**Background**

Small electronics makers want to move parts trays between test stations without fencing off the cell. They need a light six-axis collaborative robot arm that stands on a table, works beside people and comes with a suction gripper for the tray. The tray weighs 0.11 kg. It offers two flat landing spots, 24 mm across and 119 mm apart, and its centre lies 34 mm beside the line through them. Other cells will have other trays.

**Goals**

- Reach 638 mm from the shoulder axis to the last wrist axis.
- Payload 3 kg at the tool face, anywhere within reach.
- Top speed 180°/s on every axis.
- Return to a taught point within 0.5 mm.
- On the bare arm, clear of the table, every axis turns without end, except the elbow, which folds at least 145° each way from straight.
- A loss of power must not let the arm drop. A person must still be able to push it away by hand.
- Contact with a person stops the arm, and its state can be seen from all round.
- A failed joint can be replaced without scrapping the links.

**Constraints**

- 1,000 arms a year, at a manufacturing cost of about 4,000 dollars each, gripper included.
- 9.9 kg complete with gripper, hose, vacuum source and tray.
- Protection IP54. No electric cable outside the links.
- A separate control cabinet supplies 48 V DC, 8 A without end. Usual work should take about 130 W.
- The table has four M6 bolts on a 114 mm circle, and compressed air at 5 bar.
- The tool face follows ISO 9409-1-50-4-M6. Tools need 24 V at 0.5 A and signals beside it.

The designer's answer:

**What the shoulder has to lift**

I split the reach into 280 mm of upper arm, 260 mm of forearm and 98.3 mm of wrist. The worst pose is a little longer than the reach. The tool face stands 83.4 mm off the last wrist link, so the load can lie √(98.3² + 83.4²) = 129 mm from the first wrist axis, and 669 mm from the shoulder. The payload then asks 3 × 9.81 × 0.669 = 19.7 N m. I estimate about 26 N m more for the arm's own weight, so the shoulder must hold some 46 N m. The first wrist axis sees 3 × 9.81 × 0.129 = 3.8 N m from the payload.

**A gear without play**

A planetary gear with 5 arc minutes of play would move the tool by 638 × tan(5/60°) = 0.9 mm, which already breaks the 0.5 mm target. Strain wave gears avoid that play, and they have a hollow middle for wires.

A size 17 unit is rated at about 30 N m, too little for the shoulder. A high-torque size 20 gives 52 N m at 100 to 1. Its 0.75 N m motor delivers 0.75 × 100 × 0.75 = 56 N m at 75% efficiency. The wrist takes size 14, rated at 7.8 N m, with a 0.25 N m motor. That leaves 4 N m for the wrist's own weight and for loads that stand off the tool face.

The crossed roller bearing in each gear carries the next link. The large one takes 91 N m of tilting, so I hold the large joints' peak torque at 90 N m.

**Six joints from two cartridges**

Gears and motors could be built straight into the castings. Every casting would then need bearing and stator bores, and a fault would show only in a finished arm. Instead each joint is a closed cartridge, run in on the bench. There are two sizes, three of each per arm, so each size runs at 3,000 a year. That serves the cost aim.

A cartridge straddles its turning plane. Motor, brake, encoders and drive board lie in the shell before it, gear and output cup in the shell behind. Radial screws hold it on both sides: eight M4 per row in the large size, six M3 in the small, or four where a wrist branch covers two places. At 90 N m the large seat, 40.5 mm in radius, sees 90 / 0.0405 = 2.2 kN, or 280 N per screw. A 2 mm key clocks each seat.

Most turned pieces are 6061 bar or tube; the motor shafts are 7075. Shafts and motor housings are hard anodised, because seal lips run on them. Brake wheels, friction rings and the base cover are laser cut.

**Wires through joints that never stop**

A coiled cable allows a turn or two, not endless turning. Drives in the cabinet would send 15 motor phases through the base joint. So each joint carries its own drive board, and six conductors pass along the arm: 48 V, ground, a CAN pair, a safety line and earth. A bought slip ring, 12.5 × 26 mm, sits in each joint's centre tube.

That tube turns with the output and carries an 18-bit encoder ring back to the board. One step at full reach is 2π × 638 / 2¹⁸ = 0.015 mm. A second ring reads the motor.

In the large joints six transistors press through a gap pad on an aluminium block on the rear plate.

The supply sets a limit. Three large joints at rated torque and full speed give 3 × 52 × 3.14 = 490 W, while 48 V × 8 A is 384 W. The controller must slow such moves.

**Holding without power, yielding to a push**

A spring-applied disc brake needs a magnet that lifts its whole clamping force, here 80 N. I put a star wheel on the motor shaft instead, and let a 4 mm pin drop between its four spokes. The pin's spring needs only 0.4 N. From rest the output moves less than 90/100 = 0.9° before the pin catches, or 10 mm at full reach from the shoulder alone.

The wheel has a lining on each face and is clamped between two steel rings, so it slips under overload: 80 N × 0.35 × 2 faces × 13.25 mm × 100 = 74 N m at base and shoulder. The elbow has a softer spring and slips at 42 N m, the wrist at 14 N m. The arm holds its load, yet a person can push it: 42 / 0.358 = 117 N at the wrist's end moves the elbow, before gravity and gear friction.

**Castings at the joints, extrusion between**

One-piece cast links would need two long moulds. I use one extruded section of 6063, 57 × 42 mm, sawn to 178 mm for the upper arm and 124 mm for the forearm. One cast end serves the shoulder and both sides of the elbow. Tubes are bonded and screwed onto 18 mm spigots.

Base, column, link ends, forearm end and wrist shells are gravity die cast in A356. Sand cores are needed: the column is 86 mm wide inside but opens to only 66 mm at the top. Pressure die casting can't take such cores, and milling from solid would turn most of each billet to chips, against the cost aim. Seats and spigots are machined after casting.

**Keeping dust and splashes out**

A low-friction lip seal runs at each turning plane, on a hard-anodised track. O-rings close the seats, the base cover, the top cap and the tool flange. Silicone bands cover the screws on the large joints and links, and caps cover those on the wrist. A moulded light ring on the column shows the state to all sides.

**A gripper for one tray**

Each cell needs its own gripper, so beam and arms are laser sintered in PA12. If every arm had the same one, moulding would save perhaps 40 dollars. Two 16 mm cups on sprung stems, √(118² + 16²) = 119 mm apart, meet the 24 mm landing spots; a third arm is a spare. The two outer arms slide along slots in the beam, so other spacings are possible.

An ejector in the table makes the vacuum from the 5 bar air. The vacuum hose runs outside, tied at three places. A seventh passage through every joint would cost more than this cell gains.

**Building and repairing**

The arm goes together from the base outward. Each bus lead is plugged in while its cartridge is held before its shell; then the cartridge slides home. A wrist cartridge takes its next link first, because the saddle on the shell before it would hide screws of the second row. For service the bands or caps come off and the cartridge is changed whole. Slip rings and boards are changed on the bench.

**Check against the brief**

- Reach: met, 638.3 mm.
- Payload: 46 of 52 N m at the shoulder on paper, from catalogue ratings still to be confirmed. To be tested.
- Speed: 180°/s needs 3,000 rpm at the motor. The gears' rating counts at a mean of 120°/s, and not all axes reach full torque and speed together. To be tested.
- Repeatability: to be tested.
- Endless turning: met for each joint by itself, but not in every pose; the elbow folds 163° each way. With the wrist folded back and the tool pointing at the forearm, the tool face would come within 98.3 − 83.4 = 15 mm of the forearm's middle, which is 21 mm deep on that side, so they would collide. The controller must bar such poses. Over a table the shoulder can't go right round, as the 280 mm upper arm is longer than the shoulder's height of 215.8 mm. The hose limits turning in this cell. With the elbow folded the long gripper can reach the base, so the controller must keep it clear.
- Power loss: at rest the arm is held by pins, as the shoulder's clutch slips at 74 N m against a load of 46. In motion that isn't shown: lowered at full speed, the payload's momentum alone carries the tool on by ½ × 3 × (0.669 × 3.14)² / (74 − 46) × 0.669 = 0.16 m before gear friction. This stop must be worked out with the arm's own mass, and the controller must limit the lowering speed to suit. There is no hand release; the push through the clutches is heavy and is to be tested. Freeing someone held under the arm: missed. Lifting the loaded arm off someone takes (74 + 46) / 0.638 = 188 N at full reach before gear friction, and more further in, so the cabinet needs a battery and a hold-down button that lift the shoulder's pin while a helper carries the arm. Their circuit has still to be worked out: the safety line feeds all six brakes and the motors' gate drivers alike, and the button must lift this one pin while no motor can run. The arm's weight jams the pin against a spoke, so it is to be tested that the pin comes free once the helper takes that weight. The model that follows has neither battery nor button, and no arm may be released for use until both are in place.
- Contact stop, from motor current: to be tested. Stretched out level, with base, shoulder, elbow and first wrist axis turning together, the tool face can strike at √((0.669 + 0.389 + 0.129)² + 0.669²) × 3.14 = 4.3 m/s, so near people the controller caps the speed at what contact forces measured to ISO/TS 15066 allow, which slows the tray's moves. Those forces are still to be measured, and no arm may be released for use until the cap is set from them.
- State light: met, a full ring, 84 mm across, so it shows on both sides of the 57 mm upper arm when that stands before it.
- Joint replacement: met, as screws alone hold a cartridge and none of it is bonded to a link.
- Mass: missed. I estimate 11.2 kg, about 13% over; the large gears and motors are much of it. I see no cheap way to lose 1.3 kg, as a third, lighter cartridge for the elbow would save only part of it and cost more: will the buyer accept 11.2 kg?
- IP54 and 130 W: to be tested.
- Cables: met; only the supply cable shows, at the base.
- Table bolts and tool face: met, with four 6.6 mm holes on a 2 × 57 = 114 mm circle, and in the face four M6 threads on 50 mm, a 31.5 mm recess and a 6 mm dowel hole. The tool end has an eight-pin socket with 24 V and six signals; the tool board's converter has still to be designed and loaded with 0.5 A.
- Tray: the rear cup carries about 0.9 N of its 7 N. The tray's centre, 34 mm beside the cups, also tips them with 1.08 × 34 = 37 N mm; at rest they peel at about (2 × 7 − 1.08) × 8 = 103 N mm, but the tray hangs tilted. Fast moves are to be tested.
- Cost: not costed, so the 4,000 dollars aren't shown; prices at 1,000 arms a year, first for gears, motors and slip rings, must be added up before release. Two cartridge sizes, shared castings and one extrusion serve it.

design.py (build123d, millimetres) builds the pieces and their assembly, and ends with product, the parts list, where each made piece names the folder of its shop programs. Its other words: bodies: what moves as one, the first standing still; joins: how the copies of a body hold; joints: a tree, each at 0 in the pose drawn; holds_by: the pair that keeps a setting, or hand, or load; stops: copies that meet at the end of a range; couples: gears, screws, belts and cables; springs: their two ends; cables: drawn only; order: each copy with the way it comes from, and how far; show: about six seconds of the product at work; stands: false if it is held, hung or bolted down; mounted: what a wall, door or bench holds; yearly: how many are made in a year; spec: the ratings, loads, sizes and flows of such a product; drives: what moves each axis; tools: tool points with their payload; unit: two parts of one bought reducer or screw; harnesses: wires and cables with their ends, holds and runs, cut to length. Part 1 of 4:

FILE: design.py
"""Each joint is a closed cartridge that straddles its turning plane: motor, brake, encoders and drive board lie in the
shell before it, gear and output cup in the shell behind it. A row of radial screws on each side holds it."""
import functools
import itertools
import math
from types import SimpleNamespace

from build123d import *


# ---------------------------------------------------------------- axes
SHOULDER_HEIGHT = 215.8
UPPER_ARM = 280
FOREARM = 260
WRIST_OFFSET = 120.6  # J5 beside J1
WRIST_LINK = 98.3
TOOL_LENGTH = 83.4
BASE_HEIGHT = 112  # turning plane of J1
SHOULDER_OFFSET = 63  # turning planes of J2 and J3 beside J1
TUBE_PLANE = SHOULDER_OFFSET - (WRIST_OFFSET - WRIST_LINK)  # middle of a link tube, from those planes
SEAM = 0.4  # each shell ends so far from its turning plane

SWING = 16.5  # J2's axis, to the right of -y
LEAN = 13  # upper arm, back from upright
DROOP = 23  # forearm, below level
WRIST_RISE = 9  # J5's axis, above level
WRIST_ROLL = -5  # J6's axis, out of the arm's plane
TOOL_TURN = -19  # tool socket, from J4's axis
ELBOW_STRAIGHT = 90 + LEAN + DROOP
ELBOW_FOLD = 163  # J3 has no stop, but beyond this the wrist meets the shoulder

# ---------------------------------------------------------------- shells
WALL = 3  # cast walls
LEAD_IN = 0.5
BARREL_R = 45
FOOT_R = 70
FOOT_RIM = 8
BELL = [(66, 24), (57, 43), (48.5, 62)]  # radius and height of the base's flare
NECK_Z = 88
COLUMN_R = 46
COLUMN_TOP = 284 - BASE_HEIGHT
COLUMN_BLEND = 4
COLUMN_SEAM = [(0, 140), (23, 144), (34, 152), (47, 156)]  # toward the shoulder and up: a fine seam arches over the branch
COLUMN_SEAM_W, COLUMN_SEAM_DEPTH = 1.2, 0.4  # a groove in one casting
COLUMN_LEDGE = (33, 5)  # inner radius and thickness
SHOULDER_Z = SHOULDER_HEIGHT - BASE_HEIGHT
BAND_W = 12
BAND_T = 1
END_R = 43  # closed end of a shoulder or elbow shell
END_BLEND = 16
TUBE_W = 57
TUBE_D = 42
TUBE_CORNER = 12
TUBE_CROWN = 400  # radius of the broad faces
NECK_X = 51  # a tube starts so far from its joint's axis
WRIST_R = 36
CUP_DEPTH = 56
CUP_CROWN = 2
CUP_CORNER = 6
CUP_BLEND = 7
SADDLE_R = 37.5  # a branch clears the screw heads of the barrel that turns in it
MITRE_X, MITRE_ANGLE = 13, 36  # its mitre leaves the seam so far from the barrel's axis, and slants away from it
FLARE = (60, 85)  # the forearm goes from round to the tube's section, measured from J4
FLARE_SEAM = 55  # a groove in one casting
SLEEVE_LENGTH = 75
FLANGE_R = 31.5  # ISO 9409-1-50-4-M6

# ---------------------------------------------------------------- frames
# STATOR[n]: on the turning plane of joint n, z toward its output, x toward where its cable comes from.
# OUTPUT[n]: the same, turned with the output, x toward the next joint, or along its axis for joints 4 and 5.
SQUARE = Rot(0, 90, 0)
STATOR, OUTPUT = {}, {}
STATOR[1] = Pos(0, 0, BASE_HEIGHT)
OUTPUT[1] = STATOR[1] * Rot(0, 0, SWING - 90)
STATOR[2] = OUTPUT[1] * Pos(SHOULDER_OFFSET, 0, SHOULDER_Z) * SQUARE
OUTPUT[2] = STATOR[2] * Rot(0, 0, 180 - LEAN)
STATOR[3] = OUTPUT[2] * Pos(UPPER_ARM, 0, 0) * Rot(0, 180, 0)
OUTPUT[3] = STATOR[3] * Rot(0, 0, 90 - LEAN - DROOP)
STATOR[4] = OUTPUT[3] * Pos(FOREARM, 0, TUBE_PLANE) * Rot(0, 180, 0)
OUTPUT[4] = STATOR[4] * Rot(0, 0, 180 - DROOP - WRIST_RISE)
STATOR[5] = OUTPUT[4] * Pos(0, 0, WRIST_LINK) * SQUARE
OUTPUT[5] = STATOR[5] * Rot(0, 0, 90 + WRIST_ROLL)
STATOR[6] = OUTPUT[5] * Pos(0, 0, WRIST_LINK) * SQUARE
OUTPUT[6] = STATOR[6] * Rot(0, 0, 90 - TOOL_TURN)
FLIP = Rot(180, 0, 0)
TOOL = OUTPUT[6] * Pos(0, 0, TOOL_LENGTH) * FLIP  # on the tool face, z up into the flange, x along the gripper's beam
COLUMN_BRANCH = Pos(SHOULDER_OFFSET, 0, SHOULDER_Z) * SQUARE
WRIST_BRANCH = Pos(WRIST_LINK, 0, 0) * Rot(0, -90, 0)

# ---------------------------------------------------------------- fasteners; all go in with medium thread locker, which also seals their holes
PITCH = {2.5: 0.45, 3: 0.5, 4: 0.7, 5: 0.8, 6: 1}
CLEAR = {2.5: 2.9, 3: 3.4, 4: 4.5, 5: 5.5, 6: 6.6}
SINK = {3: 6.72, 4: 8.96}  # heads of ISO 10642
SUNK, TUBE_SUNK = 0.3, 0.2  # a countersunk head lies so far under a barrel's face, or a link tube's
SCREW_CAP = (6.5, 1.3)  # the white caps on the wrist's screws: across and high

# ---------------------------------------------------------------- standing seals
SEAT_CORD = SimpleNamespace(d=1, width=1.4, depth=0.78)  # O-rings round a seat or pilot, and their grooves
FACE_CORD = SimpleNamespace(d=1.5, width=2, depth=1.15)  # O-rings under a cover
COVER_SEAL_R, CAP_SEAL_R = 65, 39  # their bores under the base and the top cap
BOLT_SEAL_R, SCREW_SEAL_R = 4, 2  # and round each bolt or screw that passes a sealed face

# ---------------------------------------------------------------- base
FLUTE_LINE = ((70, 9), (51, 56))
FLUTE_R = 150
BOLT_R = 57
POCKET_D = 13
POCKET_FLOOR = 10
POCKET_LIP = (2, 28)  # a second plunge, so far outward and down to this height, blunts the lip
BASE_INSIDE = [(63.6, 0), (63.3, 15), (45.5, 58), (42.5, 72), (41.4, 88), (41.1, 97), (39.3, 99)]
INLET_Y, INLET_Z, INLET_PAD = 71, 22, 28  # pad of the supply socket
INLET_THREAD, INLET_DEPTH, COUPLING = 20, 12, (17, 15)  # an M17 socket: its panel thread and length, and those of its coupling
EARTH = SimpleNamespace(r=50, angles=(115, 65), z=30, boss=10, spot=13, lug=0.8)  # two bare bosses for ring terminals
COVER_R, COVER_PLAY, COVER_T, COVER_SCREW_R = 68, 0.3, 2, 46  # the screws' bosses stand clear of the J1 cartridge
INLET_BOARD, INLET_BOARD_Y = (50, 46), 21
INLET_POSTS = [(x, y) for x in (-20.5, 20.5) for y in (-18.5, 18.5)]
RESISTOR = SimpleNamespace(y=-22, length=49, width=14, height=15, foot=2.5, holes=(39.7, 21.4))  # the brake resistor
INLET_POST_H = 8
INLET = Pos(0, INLET_Y, INLET_Z) * Rot(-90, 0, 0)

# ---------------------------------------------------------------- links
TUBE_WALL, EXTRUDED_WALL = 3.5, 3.8  # the ends are milled out to fit the spigots
REBATE = 0.7  # under a link band
BAND_STRETCH, LINK_BAND_STRETCH = 0.6, 0.4  # the bands are drawn as moulded, 1.4% under their seats
SPIGOT = 18  # reaches into the tube
SPIGOT_PLAY = 0.08  # filled with epoxy
PASSAGE = 8.1  # the cable way through a spigot lies so far inside the section
TUBE_SCREW_Y = 10
UPPER_TUBE = UPPER_ARM - 2 * NECK_X
FOREARM_TUBE = FOREARM - NECK_X - FLARE[1]

# ---------------------------------------------------------------- joint cartridges
SEAT = 14  # a shell grips a cartridge so far from the turning plane
SEAT_PLAY = 0.02  # on the radius
COLLAR = 1.2  # width and height of the collar that a shell stops on
ROW = SEAM + BAND_W / 2  # the rows of radial screws
SEAT_KEY = SimpleNamespace(w=2, length=8, sunk=1.2, angle=180, z=5.9)  # DIN 6885: one clocks each seat
SEAT_GROOVE = 11.4  # a seat's O-ring lies behind its key and screws
SEAT_STEP = SimpleNamespace(z=10.4, height=0.5, ledge=0.1, angle=30)  # its bore is narrower, behind a cone: it passes keyway and holes 0.28 clear
GLUE_GAP = 0.025
PILOT = 2.5  # centres the gear, on the motor housing and in the output cup
FRONT_WALL = 9.5
BEARING = SimpleNamespace(bore_r=10, r=13.5, width=4, inner_r=11, outer_r=12.5, ball_r=1.1)  # 6704
TUBE_BEARING = SimpleNamespace(bore_r=5, r=7.5, width=4, inner_r=5.6, outer_r=7, ball_r=0.8)  # 6700
LIP_SEAL = SimpleNamespace(bore_r=8.5, r=11.5, width=3)
WAVE_GAP, CLUTCH_GAP = 0.5, 1.2  # the wave washers of the bearings and of the brake, as fitted
SEAL_LAND = (0.6, 4.2)  # the joint's lip seal runs here on the motor housing
WAVE_SEAT_R, WAVE_FLAT, WAVE_SEAT = 7.5, 6.8, (3.3, 9.8)  # the wave generator's D-seat, from the gear's face
SHAFT_BORE_R, SHAFT_POCKET_R = 5.5, 8
CENTRE_TUBE = SimpleNamespace(bore_r=2.75, tip_r=4, pitch=0.75, ledge=2.5, r=TUBE_BEARING.bore_r - 0.015, head_r=7.5)
TUBE_NUT = (10, 2)  # across flats, and thick
SLIP_RING = SimpleNamespace(r=6.25, length=26, stub_r=4, flats=5)
CUSHION = SimpleNamespace(bore_r=4, d=2, depth=1.5)  # an O-ring presses the slip ring home, whatever its length
SHIM = 1  # under the centre tube's shoulder; packed from 0.3 to 1.7 until a gauge finds the output's encoder ring at READ_GAP within 0.05
WHEEL = SimpleNamespace(bore_r=11, hub_r=17, tip_r=21.5, t=1.5, spokes=4, spoke_w=6)
FRICTION_RING = SimpleNamespace(r=15, t=0.8, flat=10.3)
LINING = SimpleNamespace(bore_r=11.5, t=0.8)
CIRCLIP = SimpleNamespace(groove_r=10.5, t=1.2, groove=1.3, width=2.8, lug=4.2)  # DIN 471, 22 x 1.2
WAVE_CLIP = SimpleNamespace(groove_r=7.15, t=1, groove=1.1, width=2.2, lug=3.6)  # DIN 471, 15 x 1
SOLENOID = SimpleNamespace(at=20, angle=-90, r=7.5, length=7.3, cap=(6, 8.7), flange=(26, 12.5, 1), pitch=20.4, plunger=(3.4, 5), pin_r=2, stroke=2)
BRAKE_BUSH = SimpleNamespace(r=3.5, length=8, z=1.5)  # DIN 179 A, 4 x 7 x 8: it guides the pin to 0.5 under the wheel
BRAKE_BOSS = SimpleNamespace(inner_r=15.5, r=24.7, top=9, cutter=10, half_angle=33)  # on the rear plate, round that bush
PLATE_T, PLATE_RIM = 5, 2
RETAINER = SimpleNamespace(r=20, t=1.5, screw_r=16.8, angles=[SOLENOID.angle + a for a in (60, 180, 300)])
LEAD_ANGLE, LEAD_NOTCH = 180, 8  # where the motor's leads pass the rear plate
STANDOFF, STANDOFF_R, STANDOFF_ANGLES = 14, 27.5, (45, 135, 225, 315)
BOARD_T = 1.6
BOARD_FLAT = 24.5  # the leads come round these
HEAT_BLOCK = SimpleNamespace(y=27.5, length=36, width=8, height=12, pitch=22)  # carries a large drive's heat from its MOSFETs to the rear plate
GAP_PAD = 1.5  # the MOSFETs squeeze it to 1
READ_GAP, READ_HEAD = 3, 2.5  # from the encoder rings to the board, and the height of its read heads
MOTOR_TRACK, OUTPUT_TRACK, TRACK_T = (14.5, 22.25), (4.25, 12.25), 1.8  # radii and thickness of the encoder rings
MOTOR_HUB = SimpleNamespace(pitch=0.75, start=6, end=10)  # the threads in their hubs, from the rings' faces
OUTPUT_HUB = SimpleNamespace(pitch=0.5, start=2.1, end=5.5)
CUP_FLOOR, CUP_HOLE_R = 4, 8
DOWEL = (3, 8)


def cartridge_sizes(**given):
    """A cartridge's stack along its axis, worked out from its gear and motor."""
    j = SimpleNamespace(**given)
    j.seal_r = j.seat_r - SEAT_STEP.height
    j.gear_length = j.gear_body + 3.5 + PILOT
    j.output_r = j.pitch_r + 1.2
    j.floor_z = j.nose + j.gear_length
    j.cup_end = j.floor_z + CUP_FLOOR
    j.wall_z = j.nose - FRONT_WALL
    j.stack_z = j.wall_z - 1 - j.end_turns
    j.wheel_z = j.stack_z - j.stack - j.wheel_gap
    j.clutch_z = j.wheel_z + LINING.t + FRICTION_RING.t
    j.clip_z = j.wheel_z - WHEEL.t - LINING.t - FRICTION_RING.t - CLUTCH_GAP
    j.rear_bearing_z = j.wheel_z - 7.5
    j.plate_z = j.rear_bearing_z - BEARING.width
    j.lead_z = j.plate_z + PLATE_T + 1.5
    j.board_z = j.plate_z - STANDOFF
    j.ring_z = j.board_z + READ_GAP
    j.slip_ring_z = j.ring_z + TRACK_T
    j.pocket_z = j.slip_ring_z + SLIP_RING.length + CUSHION.depth
    j.tube_bearing_z = j.pocket_z + 4
    j.seal_z = j.wall_z + BEARING.width + WAVE_GAP + 0.5
    j.seal = SimpleNamespace(bore_r=j.gear_r, r=j.gear_r + 3, width=3)
    return j


LARGE = cartridge_sizes(
    size="Large", shell_r=BARREL_R - BAND_T, seat_r=40.5, body_r=39.5, screw=4, screw_angles=[22.5 + 45 * k for k in range(8)],
    nose=6.5, gear_r=35, gear_body=34, pitch_r=25.4, gear_screw_r=31, count=12, output_screw=5, output_screw_r=20,
    stator_r=35, gap_r=25.5, rotor_bore_r=20, stack=10, end_turns=5, wheel_gap=3, lead_r=30, board_r=38.5, rated=52, peak=90, amps=7.2)
SMALL = cartridge_sizes(
    size="Small", shell_r=WRIST_R, seat_r=32.5, body_r=30.5, screw=3, screw_angles=[30 + 60 * k for k in range(6)],
    nose=13, gear_r=27.5, gear_body=24, pitch_r=17.8, gear_screw_r=24.3, count=6, output_screw=4, output_screw_r=14,
    stator_r=25, gap_r=17.5, rotor_bore_r=13, stack=8, end_turns=4, wheel_gap=6, lead_r=23.4, board_r=31.5, rated=7.8, peak=28, amps=2)
JOINT = {1: LARGE, 2: LARGE, 3: LARGE, 4: SMALL, 5: SMALL, 6: SMALL}
RATIO = 100
CUP_SCREWS = SMALL.screw_angles[1:-1]  # a wrist cup's branch covers the other two places

# ---------------------------------------------------------------- light on the column, from the column's top
CAP_FLOOR, CAP_RIM, CAP_H = 2, 4, 7
LIGHT_R, LIGHT_TOP = (32, 42), 12.5
BUTTON_TOP = 14.5
BUTTON_BEAD = 0.75  # the light ring squeezes the button's rim by this
BARB = SimpleNamespace(out=0.5, width=6, land=0.6)  # four hold the light ring in the cap; their backs slope at 45 degrees
PRY_NOTCH = 4  # in the back of the cap's rim: a blade gets under the light ring, and water gets out
GASKET = SimpleNamespace(bore_r=39.9, r=41.8, t=1.5, fitted=1)  # under the light ring's skirt
SKIRT_Z = CAP_FLOOR + GASKET.fitted
LIGHT_BOARD_R, LIGHT_SCREW_R = 39.7, 36.5
TOP = OUTPUT[1] * Pos(0, 0, COLUMN_TOP)
PAD = (13, 12, 2)  # height, width and corner of the grey keys and the service plug
PAD_DEPTH, PAD_HOLE = 1.5, 5
SERVICE_ANGLE, SERVICE_Z = -80, 155

# ---------------------------------------------------------------- tool end
SLEEVE_BORE_R, SLEEVE_LIP_R, SLEEVE_LIP = 30, 21, 5
SOCKET_Z, SOCKET_FACE = 56, WRIST_R - 1
KEY_ANGLES = (-78, 102)
FLANGE_SCREW_R, FLANGE_SCREWS, FLANGE_DOWEL = 26, (22.5, 112.5, 202.5, 292.5), 157.5
FLANGE_DOWEL_OUT = 2.5  # into a blind hole in the sleeve
TOOL_PCD_R, TOOL_RECESS = 25, (15.75, 6)  # ISO 9409-1-50-4-M6
TOOL_DOWEL, TOOL_DOWEL_ANGLE = (6, 10), 225  # ISO 9409-1-50-4-M6
TOOL_BOARD_R, TOOL_POST_R, TOOL_POST, TOOL_POSTS = 28.5, 17, 5, (60, 180, 300)

# ---------------------------------------------------------------- sockets on the boards: x, y and turn
SOCKETS = {"Drive board": {"J1": (3.5, -14, 20), "J2": (-10, 16.3, -15), "J3": (-5, -9, 180), "J4": (-19, 12.5, -90), "J5": (-19, 6, -90)},
           "Light board": {"J1": (22, -8, 180)},
           "Tool board": {"J1": (-11.5, -20, 60), "J2": (5, 0, 90), "J3": (1.5, 13, 180), "J4": (7, -21.5, 90)},
           "Inlet board": {"J1": (-13, -4.5, 180), "J2": (15, -4, 0), "J3": (7.5, -13, -90)}}
MICRO_FIT = SimpleNamespace(peg_x=4.32, peg_d=3, pegs={2: (0,), 3: (0,), 4: (-2.35, 2.35), 5: (-3.85, 3.85), 6: (-5.35, 5.35)})  # Molex 43650, by its pins

# ---------------------------------------------------------------- gripper, from the tool face
BEAM_L, BEAM_W, BEAM_T = 248, 26, 16
BEAM_SLOT = (33, 113)  # each way from the middle
END_BLOCK = (7, 23)  # length and height of the stop block at each end
TRACK = SimpleNamespace(width=21, depth=2, play=0.3)  # a groove under the beam keeps the arms from turning
BEAM_POCKET = SimpleNamespace(length=26, width=5, count=3, rib=2.5)  # from below, on both sides of each slot
BEAM_SCREW_SEAT, BEAM_PILOT, COUNTERBORE = 7.5, 3, (12.6, 6)
WASHER = SimpleNamespace(bore_r=3.2, r=6, t=1.6)  # ISO 7089 M6, under each screw head that bears on plastic
ARM_W, ARM_T, ARM_TAIL = 14, 10, 17
POST_H, POST_CORNER = 25, 3
EDGE = 1  # the printed pieces' edges are broken by this
# each arm's screw along the beam, its reach from there, and its turn from +y
FRONT_ARM = SimpleNamespace(x=108, reach=52, turn=0)
REAR_ARM = SimpleNamespace(x=-10, reach=36, turn=0)
SIDE_ARM = SimpleNamespace(x=-104, reach=66, turn=198)
FRONT_CUP, REAR_CUP = ((arm.x, arm.reach) for arm in (FRONT_ARM, REAR_ARM))
PORT_Z = -6.5  # the front post's hose port, from its top
PORT_INSERT, ARM_INSERT, STEM_INSERT = (5, 4), (6, 8), (8, 8)  # thread and length of the brass inserts
STEM, CUP_H = 28, 6
GUIDE = SimpleNamespace(thread=STEM_INSERT[0], pitch=1.25, length=11, flange=2, flats=12)  # a cup holder's guide, screwed into its post
PLUNGER = SimpleNamespace(flats=5, bore_r=1.5, head=(3.25, 1.5), shank_r=3.75, nut=3, collar_r=8.5, stroke=6)
STEM_SPRING = SimpleNamespace(r=5.2, wire=0.8, coils=3, fitted=15, free=18)
STEM_PORT = SimpleNamespace(reach=12, height=3, rise=15)  # a stem's side barb, from its cup; it points up, clear of the work
HOSE_D = 6
HOSE_PUSH = 5  # a hose goes so far into the Y fitting, which hangs on the three
EJECTOR_AT, EJECTOR_PORT = (198, 83), (-42, 0, 12)  # it stands in the table
TIE_W, TIE_T = 3.6, 1
UPPER_TIE = (149, 125)  # along the link, and the hose's place round the tube's corner in degrees
FOREARM_TIE = (119, 165)
WRIST_TIE = (42, 127)
TRAY_SIZE, TRAY_T, TRAY_RIM = (218, 245), 1.5, 6
TRAY_GRID = (7, 5, 28, 40)  # rows, columns and their pitches
TRAY_SAG, TRAY_SHIFT, TRAY_TURN = 11.5, (-100, -34), -21
CUP_LINE = math.degrees(math.atan2(FRONT_CUP[1] - REAR_CUP[1], FRONT_CUP[0] - REAR_CUP[0]))
STEM_END = -BEAM_T - POST_H - STEM
SAG = Rot(0, 0, CUP_LINE) * Rot(TRAY_SAG, 0, 0)  # the tray hangs off centre, and tilts the two cups
TRAY = Pos(*FRONT_CUP, STEM_END) * SAG * Pos(*TRAY_SHIFT, -CUP_H) * Rot(0, 0, TRAY_TURN)


# ---------------------------------------------------------------- sketches and features used throughout
ON_END = (Align.CENTER, Align.CENTER, Align.MIN)
HANGING = (Align.CENTER, Align.CENTER, Align.MAX)


def polar(r, angle, z=0):
    return (r * math.cos(math.radians(angle)), r * math.sin(math.radians(angle)), z)


def spaced(count, first=0):
    return [first + 360 * k / count for k in range(count)]


def axial(r, angles, z):
    """Places on a circle, z along the axis."""
    return [Pos(*polar(r, a, z)) for a in angles]


def radial(r, angles, z):
    """Places round a barrel, z pointing outward."""
    return [Rot(0, 0, a) * Pos(r, 0, z) * SQUARE for a in angles]


def half_section(points):
    """The face to revolve about z, from (radius, z) corners."""
    with BuildSketch(Plane.XZ) as section:
        with BuildLine():
            Polyline(*points, close=True)
        make_face()
    return section.sketch


def ring_section(r0, r1, z0, z1):
    return half_section([(r0, z0), (r1, z0), (r1, z1), (r0, z1)])


def turned(profile, *grooves):
    """Revolves an (outside, inside) pair of corner lists, both running toward +z, and cuts its grooves."""
    outside, inside = profile
    revolve(half_section([*outside, *inside[::-1]]), Axis.Z)
    for groove in grooves:
        revolve(ring_section(*groove), Axis.Z, mode=Mode.SUBTRACT)


def holes(places, d, depth, sink=0, ream=False, through=True):
    """Plain holes that go in against each place's z; sink is the diameter of a countersink."""
    return SimpleNamespace(places=places, d=d, depth=depth, sink=sink, ream=ream, thread=0, beyond=1 * through)


def tapped(places, thread, length, through=False, pitch=None, runout=3):
    pitch = pitch or PITCH[thread]
    return SimpleNamespace(places=places, d=thread - pitch, depth=length + (0 if through else runout * pitch), sink=0, ream=False,
                           thread=thread, pitch=pitch, length=length, through=through, beyond=2 * pitch * through)


def drill(*sets):
    """Cuts sets of holes into the part being built."""
    for hole in sets:
        r = hole.d / 2
        if hole.thread:
            flank = [(hole.thread / 2, 0), (hole.thread / 2, -hole.length)] + [(r, -hole.length), (r, -hole.depth)] * (not hole.through)
        else:
            flank = ([(hole.sink / 2 + 0.1, 0.1), (r, r - hole.sink / 2)] if hole.sink else [(r, 0)]) + [(r, -hole.depth)]
        tool = revolve(Rot(0, 0, 40) * half_section([(0, 0.2), (flank[0][0], 0.2), *flank, (0, -hole.depth)]), Axis.Z, mode=Mode.PRIVATE)
        with Locations(*hole.places):
            add(tool, mode=Mode.SUBTRACT)


def tube_section(plane, inset=0, width=TUBE_W, corners=True):
    """The links' section: crowned broad faces, straight sides and round corners."""
    half, top, crown = width / 2 - inset, TUBE_D / 2 - inset, TUBE_CROWN - inset
    side = top - crown + math.sqrt(crown**2 - half**2)
    with BuildSketch(plane) as section:
        with BuildLine():
            for way in (1, -1):
                ThreePointArc((-half, way * side), (0, way * top), (half, way * side))
                Line((way * half, -side), (way * half, side))
        make_face()
        if corners:
            fillet(section.vertices(), TUBE_CORNER - inset)
    return section.sketch


def across(x, z=0):
    return Plane((x, 0, z), x_dir=(0, 1, 0), z_dir=(1, 0, 0))


# ---------------------------------------------------------------- the skin; with an inset, the room inside it
@functools.cache
def base_skin():
    top = BASE_HEIGHT - SEAM
    with BuildPart() as skin:
        with BuildSketch(Plane.XZ.rotated((0, 0, 20))):
            with BuildLine():
                flare = [(FOOT_R - 0.3, FOOT_RIM), *BELL, (BARREL_R + 0.2, NECK_Z)]
                Spline(*flare, tangents=[(-0.04, 1), (-0.02, 1)])
                Polyline(flare[-1], (BARREL_R - 0.3, top), (0, top), (0, 0), (FOOT_R, 0), flare[0])
            make_face()
        revolve(axis=Axis.Z)
        # shallow flutes between the bolts; the socket's pad stands in place of the fourth
        (r0, z0), (r1, z1) = FLUTE_LINE
        slope = math.degrees(math.atan2(r1 - r0, z1 - z0))
        with Locations(*[Rot(0, 0, a) * Pos(r0, 0, z0) * Rot(0, slope, 0) * Pos(FLUTE_R, 0, -2) for a in (0, 180, 270)]):
            Cylinder(FLUTE_R, math.hypot(r1 - r0, z1 - z0) + 6, align=ON_END, mode=Mode.SUBTRACT)
        with BuildSketch(Plane.XZ.offset(-INLET_Y)) as pad:
            Trapezoid(INLET_PAD + 2, INLET_Z + INLET_PAD / 2, 88, align=(Align.CENTER, Align.MIN))
            fillet(pad.vertices().group_by(Axis.Y)[-1], INLET_PAD / 2 - 1)
        extrude(amount=INLET_PAD)
    return skin.part


@functools.cache
def base_room():
    with BuildPart() as room:
        top = BASE_HEIGHT - SEAM
        revolve(half_section([(0, 0), *BASE_INSIDE, (LARGE.seat_r - 1.5, top), (0, top)]), Axis.Z)
        with Locations(*axial(BOLT_R, spaced(4, 45), 0)):
            Cone(POCKET_D / 2 + WALL - 0.5, POCKET_D / 2 + WALL + 1, NECK_Z - 15, align=ON_END, mode=Mode.SUBTRACT)
        with Locations(*axial(COVER_SCREW_R, spaced(4, 45), 0)):
            Cone(5, 5.5, NECK_Z, align=ON_END, mode=Mode.SUBTRACT)
        with BuildSketch(Plane.XY.offset(EARTH.z - 1)):
            for angle in EARTH.angles:
                with PolarLocations(EARTH.r + EARTH.boss / 2, 1, angle):
                    SlotCenterToCenter(EARTH.boss, EARTH.boss)
        extrude(amount=NECK_Z / 2, mode=Mode.SUBTRACT)
    return room.part


@functools.cache
def column_skin(inset=0):
    with BuildPart() as skin:
        waist = SEAM + BAND_W
        trunk = [(0, SEAM), (BARREL_R - inset, SEAM), (BARREL_R - inset, waist), (COLUMN_R - inset, 3 * waist),
                 (COLUMN_R - inset, COLUMN_TOP), (0, COLUMN_TOP)]
        revolve(Rot(0, 0, 180) * half_section(trunk), Axis.Z)
        with Locations(Pos(0, 0, SHOULDER_Z) * SQUARE):
            Cylinder(BARREL_R - inset, SHOULDER_OFFSET - SEAM, align=ON_END)
        if not inset:
            fillet(skin.edges().filter_by(GeomType.BSPLINE), COLUMN_BLEND)
    return skin.part


@functools.cache
def link_end_skin(inset=0):
    with BuildPart() as skin:
        with BuildSketch() as keyhole:
            Circle(END_R - inset)
            Rectangle(NECK_X - 1.5 * inset, TUBE_W - 2 * inset, align=(Align.MIN, Align.CENTER))
            fillet(keyhole.vertices().filter_by_position(Axis.X, 1, END_R - WALL - 1), END_BLEND + inset)
        extrude(amount=TUBE_PLANE + TUBE_D)
        extrude(tube_section(across(0, TUBE_PLANE), inset, 3 * END_R, corners=False), 2 * END_R, both=True, mode=Mode.INTERSECT)
        rims = [e for e in skin.edges() if abs(e.center().Z - TUBE_PLANE) > TUBE_D / 4 and e.center().X < NECK_X - 1.5 * inset - 0.1]
        fillet(rims, TUBE_CORNER - inset)
        barrel = [(0, SEAM), (BARREL_R - inset, SEAM), (BARREL_R - inset, SEAM + BAND_W + 1), (END_R - inset - 0.1, TUBE_PLANE + 5), (0, TUBE_PLANE + 5)]
        revolve(half_section(barrel), Axis.Z)
    return skin.part


def cup_section(inset, mouth):
    """A wrist cup: a barrel with a crowned end."""
    r, depth = WRIST_R - inset, CUP_DEPTH - inset
    with BuildSketch(Plane.XZ.rotated((0, 0, 180))) as section:
        with BuildLine():
            Polyline((0, -depth), (0, mouth), (r, mouth), (r, CUP_CROWN - depth))
            TangentArc((0, -depth), (r, CUP_CROWN - depth), tangent=(1, 0))
        make_face()
        fillet(section.vertices().group_by(Axis.X)[-1].sort_by(Axis.Y)[0], CUP_CORNER - inset)
    return section.sketch


def mitre_wedge():
    """What lies under a wrist cup's seam, before the mitre of its branch."""
    height = 3 * WRIST_R
    corners = [(-SADDLE_R - WALL, 0), (MITRE_X, 0), (MITRE_X + height * math.tan(math.radians(MITRE_ANGLE)), height), (-SADDLE_R - WALL, height)]
    with BuildPart() as wedge:
        extrude(half_section([(x, z - SEAM) for x, z in corners]), 2 * WRIST_R, both=True)
    return wedge.part


@functools.cache
def wrist_skin(length, saddle_r=SADDLE_R):
    """A cup on z, and a mitred branch along x that is hollowed to a saddle beside the barrel turning under the cup."""
    with BuildPart() as skin:
        with Locations(SQUARE):
            Cone(WRIST_R - 0.8, WRIST_R, length, align=ON_END, rotation=(0, 0, 180))
        revolve(cup_section(0, 2 * WRIST_R), Axis.Z)
        fillet(skin.edges().filter_by(GeomType.BSPLINE), CUP_BLEND)
        with Locations((0, 0, -SEAM)):
            Cylinder(saddle_r, 3 * WRIST_R, align=ON_END, rotation=(0, 0, 180), mode=Mode.SUBTRACT)
        add(mitre_wedge(), mode=Mode.SUBTRACT)
    return skin.part


@functools.cache
def wrist_room(length):
    with BuildPart() as room:
        with Locations(SQUARE):
            Cone(WRIST_R - WALL - 0.8, WRIST_R - WALL, length, align=ON_END, rotation=(0, 0, 180))
        saddle = [(0, -SEAT - 1), (WRIST_R, -SEAT - 1), (WRIST_R + 1, -2 * WALL), (SADDLE_R + WALL, -WALL), (SADDLE_R + WALL, WRIST_R), (0, WRIST_R)]
        revolve(Rot(0, 0, 180) * half_section(saddle), Axis.Z, mode=Mode.SUBTRACT)
        revolve(cup_section(WALL, -SEAT), Axis.Z)
    return room.part


@functools.cache
def forearm_end_skin(saddle_r=SADDLE_R):
    with BuildPart() as skin:
        add(wrist_skin(FLARE[0], saddle_r))
        tube = tube_section(across(FLARE[1]))
        corners = sorted(math.degrees(math.atan2(v.Z, v.Y)) for v in tube.vertices())
        with BuildSketch(across(FLARE[0])) as round_end:
            with BuildLine():
                for a, b in zip(corners, corners[1:] + [corners[0] + 360]):
                    CenterArc((0, 0), WRIST_R, a, b - a)
            make_face()
        loft([round_end.sketch, tube], ruled=True)
        seam = half_section([(WRIST_R - 0.5, FLARE_SEAM), (WRIST_R + 0.5, FLARE_SEAM - 1), (WRIST_R + 0.5, FLARE_SEAM + 1)])
        revolve(SQUARE * seam, Axis.X, mode=Mode.SUBTRACT)
    return skin.part


@functools.cache
def forearm_end_room():
    with BuildPart() as room:
        add(wrist_room(FLARE[0] - 1))
        with BuildSketch(across(FLARE[0] - 1)):
            Circle(WRIST_R - WALL - 0.3)
        with BuildSketch(across(FLARE[1] - 4)):
            Ellipse(TUBE_W / 2 - WALL, TUBE_D / 2 - WALL + 1)
        loft(ruled=True)
        extrude(tube_section(across(FLARE[0]), PASSAGE), FLARE[1] - FLARE[0] + SPIGOT, dir=(1, 0, 0))
    return room.part


@functools.cache
def link_end_room():
    with BuildPart() as room:
        add(link_end_skin(WALL))
        Cylinder(BARREL_R, SEAT, align=ON_END, mode=Mode.SUBTRACT)
        extrude(tube_section(across(0, TUBE_PLANE), PASSAGE), NECK_X + SPIGOT, dir=(1, 0, 0))
    return room.part


@functools.cache
def column_room():
    with BuildPart() as room:
        add(column_skin(WALL))
        with Locations(Pos(), COLUMN_BRANCH * FLIP):
            Cylinder(BARREL_R, SEAT + 1, align=ON_END, mode=Mode.SUBTRACT)
        revolve(ring_section(COLUMN_LEDGE[0], COLUMN_R, COLUMN_TOP - COLUMN_LEDGE[1], COLUMN_TOP), Axis.Z, mode=Mode.SUBTRACT)
    return room.part


# ---------------------------------------------------------------- shells
def seat_profile(j):
    """The bore that takes a cartridge, from the shell's mouth inward."""
    collar, floor, s = j.seat_r + COLLAR + 0.2, SEAM + COLLAR, SEAT_STEP
    cone_end = s.z + (s.height - s.ledge) / math.tan(math.radians(s.angle))
    return [(collar + 0.3, SEAM), (collar, SEAM + 0.3), (collar, floor), (j.seat_r + 0.3, floor), (j.seat_r, floor + 0.3),
            (j.seat_r, s.z), (j.seat_r - s.ledge, s.z), (j.seal_r, cone_end), (j.seal_r, SEAT + 1.5)]


def keyway(j):
    """Where the round end of a shell's keyway lies: its radius, and its depth from the turning plane."""
    return j.seat_r + SEAT_KEY.w - SEAT_KEY.sunk, SEAT_KEY.z + SEAT_KEY.length / 2 + 0.3


def cut_seat(j, mouth):
    """Bores a seat with its keyway along +z of mouth; a large one has the rebate for its band outside."""
    axis, (reach, depth) = Axis.Z.located(mouth), keyway(j)
    revolve(mouth * half_section([(0, SEAM), *seat_profile(j), (0, SEAT + 1.5)]), axis, mode=Mode.SUBTRACT)
    if j is LARGE:
        revolve(mouth * ring_section(j.shell_r, BARREL_R + 2, 0, SEAM + BAND_W), axis, mode=Mode.SUBTRACT)
    with BuildSketch(Plane(mouth)) as slot:
        with PolarLocations(reach - SEAT_KEY.w, 1, SEAT_KEY.angle):
            SlotCenterToCenter(2 * SEAT_KEY.w, SEAT_KEY.w)
    extrude(slot.sketch, depth, dir=Plane(mouth).z_dir, mode=Mode.SUBTRACT)


def face_groove(bore_r, z0, z1):
    """The section of the groove for an O-ring under a cover."""
    middle = bore_r + FACE_CORD.d / 2
    return ring_section(middle - FACE_CORD.width / 2, middle + FACE_CORD.width / 2, z0, z1)


def cut_seal_recesses(places, bore_r):
    """For the O-rings round bolts or screws; they go in against each place's z."""
    with Locations(*places):
        Cylinder(bore_r + FACE_CORD.d, FACE_CORD.depth, align=HANGING, mode=Mode.SUBTRACT)


def seat_holes(j, mouth, angles=None):
    places = [mouth * p for p in radial(j.shell_r, angles or j.screw_angles, ROW)]
    return holes(places, CLEAR[j.screw], 5, sink=SINK[j.screw] + 2 * SUNK)


def tube_screw_places(x, z=0):
    """Six places round a tube's end, on the floor of its rebate."""
    broad = [Rot(a, 0, 0) * Pos(0, y, TUBE_D / 2 - REBATE) for a in (0, 180) for y in (-TUBE_SCREW_Y, TUBE_SCREW_Y)]
    narrow = [Rot(a, 0, 0) * Pos(0, 0, TUBE_W / 2 - REBATE) for a in (90, 270)]
    return [Pos(x, 0, z) * p for p in broad + narrow]


def spigot_holes(x, z=0):
    return tapped([p * Pos(0, 0, REBATE - TUBE_WALL) for p in tube_screw_places(x + BAND_W / 2, z)], 3, 5.5, through=True)


@functools.cache
def spigot():
    with BuildPart() as plug:
        extrude(tube_section(across(0), TUBE_WALL + SPIGOT_PLAY), SPIGOT, dir=(1, 0, 0))
        chamfer(plug.faces().sort_by(Axis.X)[-1].edges(), LEAD_IN)
    return plug.part


def pad_outline(place, play=0):
    with BuildSketch(Plane(place)) as outline:
        RectangleRounded(PAD[0] - 2 * play, PAD[1] - 2 * play, PAD[2] - play)
    return outline.sketch


BASE_MOUTH = STATOR[1] * FLIP
BOLT_SEATS, COVER_SCREW_SEATS = ([p * FLIP for p in axial(r, spaced(4, 45), COVER_T)] for r in (BOLT_R, COVER_SCREW_R))
EARTH_PLACES = [p * FLIP for p in axial(EARTH.r, EARTH.angles, EARTH.z)]
BASE_HOLES = [seat_holes(LARGE, BASE_MOUTH), tapped([p * Pos(0, 0, -FACE_CORD.depth) for p in COVER_SCREW_SEATS], 3, 8), tapped(EARTH_PLACES, 4, 8.5)]
BOLT_PLACES = axial(BOLT_R, spaced(4, 45), POCKET_FLOOR)
LIP_PLACES = axial(BOLT_R + POCKET_LIP[0], spaced(4, 45), POCKET_LIP[1])
INLET_HOLE = tapped([INLET], INLET_THREAD, 17, through=True, pitch=1.5)


def make_base():
    with BuildPart() as base:
        add(base_skin())
        add(base_room(), mode=Mode.SUBTRACT)
        cut_seat(LARGE, BASE_MOUTH)
        Cylinder(COVER_R + COVER_PLAY, COVER_T, align=ON_END, mode=Mode.SUBTRACT)
        revolve(face_groove(COVER_SEAL_R, COVER_T, COVER_T + FACE_CORD.depth), Axis.Z, mode=Mode.SUBTRACT)
        with Locations(*BOLT_PLACES, *LIP_PLACES):
            Cylinder(POCKET_D / 2, NECK_Z, align=ON_END, mode=Mode.SUBTRACT)
        cut_seal_recesses(BOLT_SEATS, BOLT_SEAL_R)
        cut_seal_recesses(COVER_SCREW_SEATS, SCREW_SEAL_R)
        with Locations(*EARTH_PLACES):
            Cylinder(EARTH.spot / 2, 2, align=ON_END, mode=Mode.SUBTRACT)
        drill(holes(BOLT_PLACES, CLEAR[6], POCKET_FLOOR), INLET_HOLE, *BASE_HOLES)
    return base.part


COVER_SCREW_HOLES = holes([p * FLIP for p in axial(COVER_SCREW_R, spaced(4, 45), 0)], CLEAR[3], COVER_T, sink=SINK[3])
COVER_POST_HOLES = holes([Pos(x, INLET_BOARD_Y + y, COVER_T) for x, y in INLET_POSTS], 4.2, COVER_T, ream=True)
RESISTOR_AT = Pos(0, RESISTOR.y, COVER_T)
RESISTOR_LUGS = [Pos(side * RESISTOR.holes[0] / 2, -side * RESISTOR.holes[1] / 2) for side in (1, -1)]
COVER_STUD_HOLES = holes([RESISTOR_AT * lug for lug in RESISTOR_LUGS], 3, COVER_T, ream=True)


def make_base_cover():
    with BuildPart() as cover:
        Cylinder(COVER_R, COVER_T, align=ON_END)
        drill(holes(BOLT_PLACES, CLEAR[6], POCKET_FLOOR), COVER_SCREW_HOLES, COVER_POST_HOLES, COVER_STUD_HOLES)
    return cover.part


SERVICE = radial(COLUMN_R - PAD_DEPTH, [SERVICE_ANGLE], SERVICE_Z)[0]
COLUMN_HOLES = [seat_holes(LARGE, Pos()), seat_holes(LARGE, COLUMN_BRANCH * FLIP), holes([SERVICE], PAD_HOLE, WALL),
                tapped(axial(LIGHT_SCREW_R, spaced(4, 45), COLUMN_TOP), 2.5, COLUMN_LEDGE[1], through=True)]


def column_seam():
    with BuildPart() as groove:
        with BuildSketch(Plane.XZ):
            with BuildLine():
                low, high = ([(x, z + side * COLUMN_SEAM_W / 2) for x, z in COLUMN_SEAM] for side in (-1, 1))
                for flank in (low, high):
                    Spline(*flank, tangents=[(1, 0), (1, 0)])
                Polyline(low[0], (-COLUMN_R - 1, low[0][1]), (-COLUMN_R - 1, high[0][1]), high[0])
                Line(low[-1], high[-1])
            make_face()
        extrude(amount=COLUMN_R + 1, both=True)
        Cylinder(COLUMN_R - COLUMN_SEAM_DEPTH, COLUMN_TOP, align=ON_END, mode=Mode.SUBTRACT)
    return groove.part


def make_column():
    with BuildPart() as column:
        add(column_skin())
        add(column_seam(), mode=Mode.SUBTRACT)
        add(column_room(), mode=Mode.SUBTRACT)
        cut_seat(LARGE, Pos())
        cut_seat(LARGE, COLUMN_BRANCH * FLIP)
        revolve(face_groove(CAP_SEAL_R, COLUMN_TOP - FACE_CORD.depth, COLUMN_TOP), Axis.Z, mode=Mode.SUBTRACT)
        extrude(pad_outline(SERVICE), WALL, mode=Mode.SUBTRACT)
        drill(*COLUMN_HOLES)
    return column.part


LINK_END_HOLES = [seat_holes(LARGE, Pos()), spigot_holes(NECK_X, TUBE_PLANE)]


def make_link_end():
    """The closed shell at the shoulder and on both sides of the elbow."""
    with BuildPart() as shell:
        add(link_end_skin())
        with Locations((NECK_X, 0, TUBE_PLANE)):
            add(spigot())
        add(link_end_room(), mode=Mode.SUBTRACT)
        cut_seat(LARGE, Pos())
        drill(*LINK_END_HOLES)
    return shell.part


def tube_holes(length):
    return holes(tube_screw_places(BAND_W / 2) + tube_screw_places(length - BAND_W / 2), CLEAR[3], TUBE_WALL, sink=SINK[3] + 2 * TUBE_SUNK)


def link_tube(length):
    with BuildPart() as tube:
        extrude(tube_section(across(0), REBATE), length, dir=(1, 0, 0))
        extrude(tube_section(across(BAND_W)), length - 2 * BAND_W, dir=(1, 0, 0))
        extrude(tube_section(across(0), EXTRUDED_WALL), length, dir=(1, 0, 0), mode=Mode.SUBTRACT)
        for x, inward in ((0, 1), (length, -1)):
            extrude(tube_section(across(x), TUBE_WALL), SPIGOT + 1, dir=(inward, 0, 0), mode=Mode.SUBTRACT)
        drill(tube_holes(length))
    return tube.part


def make_upper_arm_tube():
    return link_tube(UPPER_TUBE)


def make_forearm_tube():
    return link_tube(FOREARM_TUBE)


FOREARM_END_HOLES = [seat_holes(SMALL, FLIP, CUP_SCREWS), spigot_holes(FLARE[1])]


def make_forearm_end():
    with BuildPart() as shell:
        add(forearm_end_skin())
        with Locations((FLARE[1], 0, 0)):
            add(spigot())
        add(forearm_end_room(), mode=Mode.SUBTRACT)
        cut_seat(SMALL, FLIP)
        drill(*FOREARM_END_HOLES)
    return shell.part


WRIST_SHELL_HOLES = [seat_holes(SMALL, FLIP, CUP_SCREWS), seat_holes(SMALL, WRIST_BRANCH)]


def make_wrist_shell():
    with BuildPart() as shell:
        add(wrist_skin(WRIST_LINK - SEAM))
        add(wrist_room(WRIST_LINK - SEAT), mode=Mode.SUBTRACT)
        cut_seat(SMALL, FLIP)
        cut_seat(SMALL, WRIST_BRANCH)
        drill(*WRIST_SHELL_HOLES)
    return shell.part


def make_joint_band():
    with BuildPart() as band:
        revolve(ring_section(LARGE.shell_r - BAND_STRETCH, BARREL_R, 0, BAND_W), Axis.Z)
    return band.part


def make_link_band():
    with BuildPart() as band:
        extrude(tube_section(Plane.XY, -0.1), BAND_W, dir=(0, 0, 1))
        extrude(tube_section(Plane.XY, REBATE + LINK_BAND_STRETCH), BAND_W, dir=(0, 0, 1), mode=Mode.SUBTRACT)
    return band.part


# ---------------------------------------------------------------- light
def barbs(windows=False):
    """The light ring's barbs, or the windows in the cap that they spring into."""
    root, tip, foot = LIGHT_R[1] - 0.15, LIGHT_R[1] + BARB.out + 0.25 * windows, 0 if windows else SKIRT_Z
    ridge = SKIRT_Z + BARB.land + LIGHT_R[1] + BARB.out  # radius plus height, all along the back
    with BuildPart() as blocks:
        for angle in spaced(4, 45):
            side = half_section([(root - 0.05 * windows, foot), (tip + 0.05 * windows, foot), (tip, ridge - tip), (root, ridge - root)])
            extrude(Rot(0, 0, angle) * side, BARB.width, both=True)
        with BuildSketch(Plane.XY.offset(foot)):
            with PolarLocations(LIGHT_R[1], 4, 45):
                Rectangle(BARB.width, BARB.width + windows)
        extrude(amount=CAP_H, taper=1, mode=Mode.INTERSECT)
    return blocks.part


def make_top_cap():
    with BuildPart() as cap:
        seat = LIGHT_R[1] + 0.1
        revolve(half_section([(COLUMN_LEDGE[0], 0), (COLUMN_R - 1.2, 0), (COLUMN_R, 1), (COLUMN_R - 0.1, CAP_RIM), (seat + 1.2, CAP_H), (seat + 0.5, CAP_H),
                              (seat + 0.05, CAP_H - 1), (seat, CAP_FLOOR), (COLUMN_LEDGE[0], CAP_FLOOR)]), Axis.Z)
        fillet(cap.edges().filter_by(GeomType.CIRCLE).filter_by_position(Axis.Z, CAP_RIM - 0.1, CAP_RIM + 0.1), 4)
        add(barbs(windows=True), mode=Mode.SUBTRACT)
        with BuildSketch(Plane.XY.offset(CAP_FLOOR)):
            with Locations((-COLUMN_R, 0)):
                Rectangle(3 * PRY_NOTCH, PRY_NOTCH)
        extrude(amount=CAP_H, taper=-2, mode=Mode.SUBTRACT)
        drill(holes(axial(LIGHT_SCREW_R, spaced(4, 45), CAP_FLOOR), CLEAR[2.5], CAP_FLOOR))
    return cap.part


BUTTON_RIM = LIGHT_TOP - 2.2  # the light ring's lip holds the button down here
LIGHT_RING_TOP = [(LIGHT_R[0], BUTTON_RIM), (LIGHT_R[0] + 0.1, LIGHT_TOP), (LIGHT_R[0] + 5, LIGHT_TOP - 1.8), (LIGHT_R[1] - 0.1, CAP_H + 0.5), (LIGHT_R[1], SKIRT_Z)]

LIGHT_RING_UNDER = [(LIGHT_R[0] + 1.5, BUTTON_RIM), (LIGHT_R[0] + 4.5, LIGHT_TOP - 3.5), (LIGHT_R[1] - 1.7, CAP_H - 0.4), (LIGHT_R[1] - 1.6, SKIRT_Z)]


def make_light_ring():
    with BuildPart() as lens:
        with BuildSketch(Plane.XZ):
            with BuildLine():
                ThreePointArc(*LIGHT_RING_TOP[1:4])
                Polyline(*LIGHT_RING_TOP[3:], *LIGHT_RING_UNDER[::-1], *LIGHT_RING_TOP[:2])
            make_face()
        revolve(axis=Axis.Z)
        add(barbs())
    return lens.part


def make_light_gasket():
    return plain_ring(GASKET.bore_r, GASKET.r, GASKET.t)


def make_top_button():
    """A silicone dome that stands on the light board; its middle presses the switch."""
    r, board = LIGHT_R[0] - 0.1, CAP_FLOOR + BOARD_T
    with BuildPart() as button:
        with BuildSketch(Plane.XZ):
            with BuildLine():
                TangentArc((0, BUTTON_TOP), (r, LIGHT_TOP), tangent=(1, 0))
                Polyline((r, LIGHT_TOP), (r, BUTTON_RIM), (r + 0.3, BUTTON_RIM), (r + 0.6, BUTTON_RIM + BUTTON_BEAD), (r + 1.3, BUTTON_RIM + BUTTON_BEAD),
                         (r + 1.3, board), (r - 1.5, board), (r - 1.8, LIGHT_TOP - 2.3),
                         (2.8, BUTTON_TOP - 2.5), (2.2, board + 2.3), (0, board + 2.3), (0, BUTTON_TOP))
            make_face()
        revolve(axis=Axis.Z)
    return button.part


# ---------------------------------------------------------------- tool end
def sleeve_profile():
    lip = SLEEVE_LENGTH - SLEEVE_LIP
    outside = [(WRIST_R - 0.3, SEAM), (WRIST_R, SEAM + 0.3), (WRIST_R, SLEEVE_LENGTH - 1.5), (WRIST_R - 1.5, SLEEVE_LENGTH)]
    inside = [*seat_profile(SMALL), (SMALL.seal_r, SMALL.cup_end), (SLEEVE_BORE_R, SMALL.cup_end + 2.5),
              (SLEEVE_BORE_R, lip), (SLEEVE_LIP_R, lip), (SLEEVE_LIP_R, SLEEVE_LENGTH - 2 * LEAD_IN), (SLEEVE_LIP_R + LEAD_IN, SLEEVE_LENGTH)]
    return outside, inside


SOCKET = radial(SOCKET_FACE, [0], SOCKET_Z)[0]
SOCKET_SEAT_D = 16
SOCKET_HOLE = tapped([SOCKET], 10, 6, through=True, pitch=0.75)
KEYS = radial(WRIST_R - PAD_DEPTH, KEY_ANGLES, SOCKET_Z)
FLANGE_SCREW_SEATS = axial(FLANGE_SCREW_R, FLANGE_SCREWS, SLEEVE_LENGTH)
SLEEVE_HOLES = [seat_holes(SMALL, Pos()), holes(KEYS, PAD_HOLE, 6), holes(FLANGE_SCREW_SEATS, CLEAR[3], SLEEVE_LIP),
                holes(axial(FLANGE_SCREW_R, [FLANGE_DOWEL], SLEEVE_LENGTH), DOWEL[0], FLANGE_DOWEL_OUT + 0.5, ream=True, through=False)]


def make_tool_sleeve():
    with BuildPart() as sleeve:
        turned(sleeve_profile())
        cut_seat(SMALL, Pos())
        with Locations(SOCKET):
            Cylinder(SOCKET_SEAT_D / 2, WALL, align=ON_END, mode=Mode.SUBTRACT)
        for key in KEYS:
            extrude(pad_outline(key), WALL, mode=Mode.SUBTRACT)
        cut_seal_recesses(FLANGE_SCREW_SEATS, SCREW_SEAL_R)
        drill(SOCKET_HOLE, *SLEEVE_HOLES)
    return sleeve.part


FLANGE_T = TOOL_LENGTH - SLEEVE_LENGTH


def seat_groove(bore_r, z):
    """The groove, from z on, for an O-ring that seals in a bore: its radii and its ends."""
    return bore_r - SEAT_CORD.depth, bore_r, z, z + SEAT_CORD.width


FLANGE_GROOVE = seat_groove(SLEEVE_LIP_R, FLANGE_T + 2)


def flange_profile():
    pilot, back, (recess, depth) = SLEEVE_LIP_R - SEAT_PLAY, FLANGE_T + SLEEVE_LIP, TOOL_RECESS
    outside = [(FLANGE_R - LEAD_IN, 0), (FLANGE_R, LEAD_IN), (FLANGE_R, FLANGE_T), (pilot, FLANGE_T), (pilot, back - LEAD_IN), (pilot - LEAD_IN, back)]
    return outside, [(recess + LEAD_IN, 0), (recess, LEAD_IN), (recess, depth), (0, depth), (0, back)]


FLANGE_HOLES = [tapped([p * FLIP for p in axial(TOOL_PCD_R, spaced(4), 0)], 6, FLANGE_T, through=True),
                holes([Pos(*polar(TOOL_PCD_R, TOOL_DOWEL_ANGLE)) * FLIP], TOOL_DOWEL[0], FLANGE_T, ream=True),
                holes(axial(FLANGE_SCREW_R, [-FLANGE_DOWEL], FLANGE_T), DOWEL[0] - 0.02, DOWEL[1] - FLANGE_DOWEL_OUT + 0.5, ream=True, through=False),  # press fit
                tapped(axial(FLANGE_SCREW_R, [-a for a in FLANGE_SCREWS], FLANGE_T), 3, 5.8, runout=2),
                tapped(axial(TOOL_POST_R, TOOL_POSTS, FLANGE_T + SLEEVE_LIP), 2.5, 5),
                holes(radial(FLANGE_R, [-12], FLANGE_T / 2), 2.5, 2, through=False)]  # index mark


def make_tool_flange():
    with BuildPart() as flange:  # ISO 9409-1-50-4-M6
        turned(flange_profile(), FLANGE_GROOVE)
        drill(*FLANGE_HOLES)
    return flange.part


# ---------------------------------------------------------------- cartridge pieces
def cartridge_groove(j, side):
    """For the O-ring of the seat before (-1) or behind (1) the turning plane."""
    return seat_groove(j.seal_r, SEAT_GROOVE if side > 0 else -SEAT_GROOVE - SEAT_CORD.width)


def seat_lands(j, side):
    """A cartridge's stepped outside in that seat, from its collar away from the turning plane."""
    seat, land = j.seat_r - SEAT_PLAY, j.seal_r - SEAT_PLAY
    corners = [(j.seat_r + COLLAR, SEAM), (j.seat_r + COLLAR, SEAM + COLLAR), (seat, SEAM + COLLAR), (seat, SEAT_STEP.z - 0.3), (land, SEAT_STEP.z + 0.2),
               (land, SEAT - 0.6), (j.seal_r - LEAD_IN, SEAT)]
    return [(r, side * z) for r, z in corners]


def key_place(j, side):
    """The floor of that seat's key pocket."""
    return radial(j.seat_r - SEAT_KEY.sunk, [SEAT_KEY.angle], side * SEAT_KEY.z)[0]


def key_outline(place=Pos(), play=0):
    with BuildSketch(Plane(place)) as outline:
        SlotOverall(SEAT_KEY.length - play, SEAT_KEY.w - play)
    return outline.sketch


def motor_housing_profile(j):
    rear, bore, pilot, front = j.plate_z + PLATE_RIM, j.stator_r + GLUE_GAP, j.pitch_r + 1.99, j.nose + PILOT
    stop, hollow, neck = j.wall_z + BEARING.width + WAVE_GAP, j.seal_z + LIP_SEAL.width + LEAD_IN, j.gear_r - LEAD_IN
    outside = [(j.body_r - LEAD_IN, rear), (j.body_r, rear + LEAD_IN), *[(j.body_r, -SEAT)] * (j is SMALL), *seat_lands(j, -1)[::-1], (j.gear_r, -SEAM),
               (j.gear_r, SEAL_LAND[1]), (neck, SEAL_LAND[1] + 1.5), (neck, j.nose), (pilot, j.nose), (pilot, front - 0.3), (pilot - 0.3, front)]
    inside = [(bore + LEAD_IN, rear), (bore, rear + LEAD_IN), (bore, j.stack_z), (j.stator_r - 0.9, j.stack_z), (j.stator_r - 0.9, j.wall_z),
              (BEARING.r + 0.3, j.wall_z), (BEARING.r, j.wall_z + 0.3), (BEARING.r, stop), (LIP_SEAL.r, stop),
              (LIP_SEAL.r, hollow - LEAD_IN), (LIP_SEAL.r + 0.3, hollow), (pilot - 3, hollow), (pilot - 2, front)]
    return outside, inside


def plate_screw_places(j, z):
    """A small rear plate is held by the board's standoffs, a large one by screws of its own."""
    return [p * FLIP for p in (axial((j.body_r + j.stator_r) / 2, spaced(4, 22.5), z) if j is LARGE else axial(STANDOFF_R, STANDOFF_ANGLES, z))]


def motor_housing_holes(j):
    return [tapped(radial(j.seat_r, j.screw_angles, -ROW), j.screw, j.seat_r - j.stator_r + 1, through=True),
            tapped(axial(j.gear_screw_r, spaced(j.count), j.nose), 3, 7, runout=1.5),
            tapped(plate_screw_places(j, j.plate_z + PLATE_RIM), 2.5, 5)]


def motor_housing(j):
    with BuildPart() as housing:
        turned(motor_housing_profile(j), cartridge_groove(j, -1))
        extrude(key_outline(key_place(j, -1)), SEAT_KEY.w, mode=Mode.SUBTRACT)
        drill(*motor_housing_holes(j))
    return housing.part


def output_cup_profile(j):
    bore, ledge, pocket = j.gear_r + 0.5, j.floor_z - PILOT, SEAL_LAND[0] + j.seal.width
    outside = [*seat_lands(j, 1), (bore + 2, SEAT), (bore + 2, j.cup_end - 3), (bore - 1, j.cup_end)]
    inside = [(j.seal.r + 0.3, SEAM), (j.seal.r, SEAM + LEAD_IN), (j.seal.r, pocket), (bore, pocket), (bore, ledge), (j.output_r + 0.3, ledge),
              (j.output_r, ledge + 0.3), (j.output_r, j.floor_z), (CUP_HOLE_R, j.floor_z), (CUP_HOLE_R, j.cup_end)]
    return outside, inside


def dowel_place(j, z):
    return Pos(*polar(j.output_screw_r, SEAT_KEY.angle, z))


def output_cup_holes(j):
    return [tapped(radial(j.seat_r, j.screw_angles, ROW), j.screw, j.seat_r - j.gear_r, through=True),
            holes(axial(j.output_screw_r, j.screw_angles, j.cup_end), CLEAR[j.output_screw], CUP_FLOOR, sink=0 if j is LARGE else SINK[j.output_screw]),
            holes([dowel_place(j, j.cup_end)], DOWEL[0] - 0.02, CUP_FLOOR, ream=True)]  # press fit


def output_cup(j):
    with BuildPart() as cup:
        turned(output_cup_profile(j), cartridge_groove(j, 1))
        extrude(key_outline(key_place(j, 1)), SEAT_KEY.w, mode=Mode.SUBTRACT)
        drill(*output_cup_holes(j))
    return cup.part


def motor_shaft_profile(j):
    rear, front, journal = j.ring_z + MOTOR_HUB.start, j.nose + WAVE_SEAT[1] + 2.7, BEARING.bore_r + 0.005  # k5
    wheel, rotor, wave, step = WHEEL.bore_r - 0.03, j.rotor_bore_r - GLUE_GAP, WAVE_SEAT_R + 0.005, j.wall_z + BEARING.width
    pocket, seat, stop = j.tube_bearing_z, TUBE_BEARING.r - 0.005, j.tube_bearing_z + TUBE_BEARING.width
    outside = [(journal - LEAD_IN, rear), (journal, rear + LEAD_IN), (journal, j.rear_bearing_z), (wheel - 0.2, j.rear_bearing_z), (wheel, j.rear_bearing_z + 0.3),
               (wheel, j.clutch_z), (rotor - 0.3, j.clutch_z), (rotor, j.clutch_z + LEAD_IN), (rotor, j.stack_z), (j.rotor_bore_r + 1, j.stack_z),
               (j.rotor_bore_r + 1, j.stack_z + 2), (BEARING.inner_r, j.stack_z + 2), (BEARING.inner_r, j.wall_z), (journal, j.wall_z),
               (journal, step - LEAD_IN), (journal - 0.3, step), (LIP_SEAL.bore_r, step), (LIP_SEAL.bore_r, j.nose + WAVE_SEAT[0] - 0.7),
               (LIP_SEAL.bore_r - 0.3, j.nose + WAVE_SEAT[0]), (wave, j.nose + WAVE_SEAT[0]), (wave, front - LEAD_IN), (wave - LEAD_IN, front)]
    return outside, [(SHAFT_POCKET_R, rear), (SHAFT_POCKET_R, pocket - 1), (seat, pocket), (seat, stop), (TUBE_BEARING.outer_r - 0.2, stop),
                     (SHAFT_BORE_R, stop + 1.3), (SHAFT_BORE_R, front)]
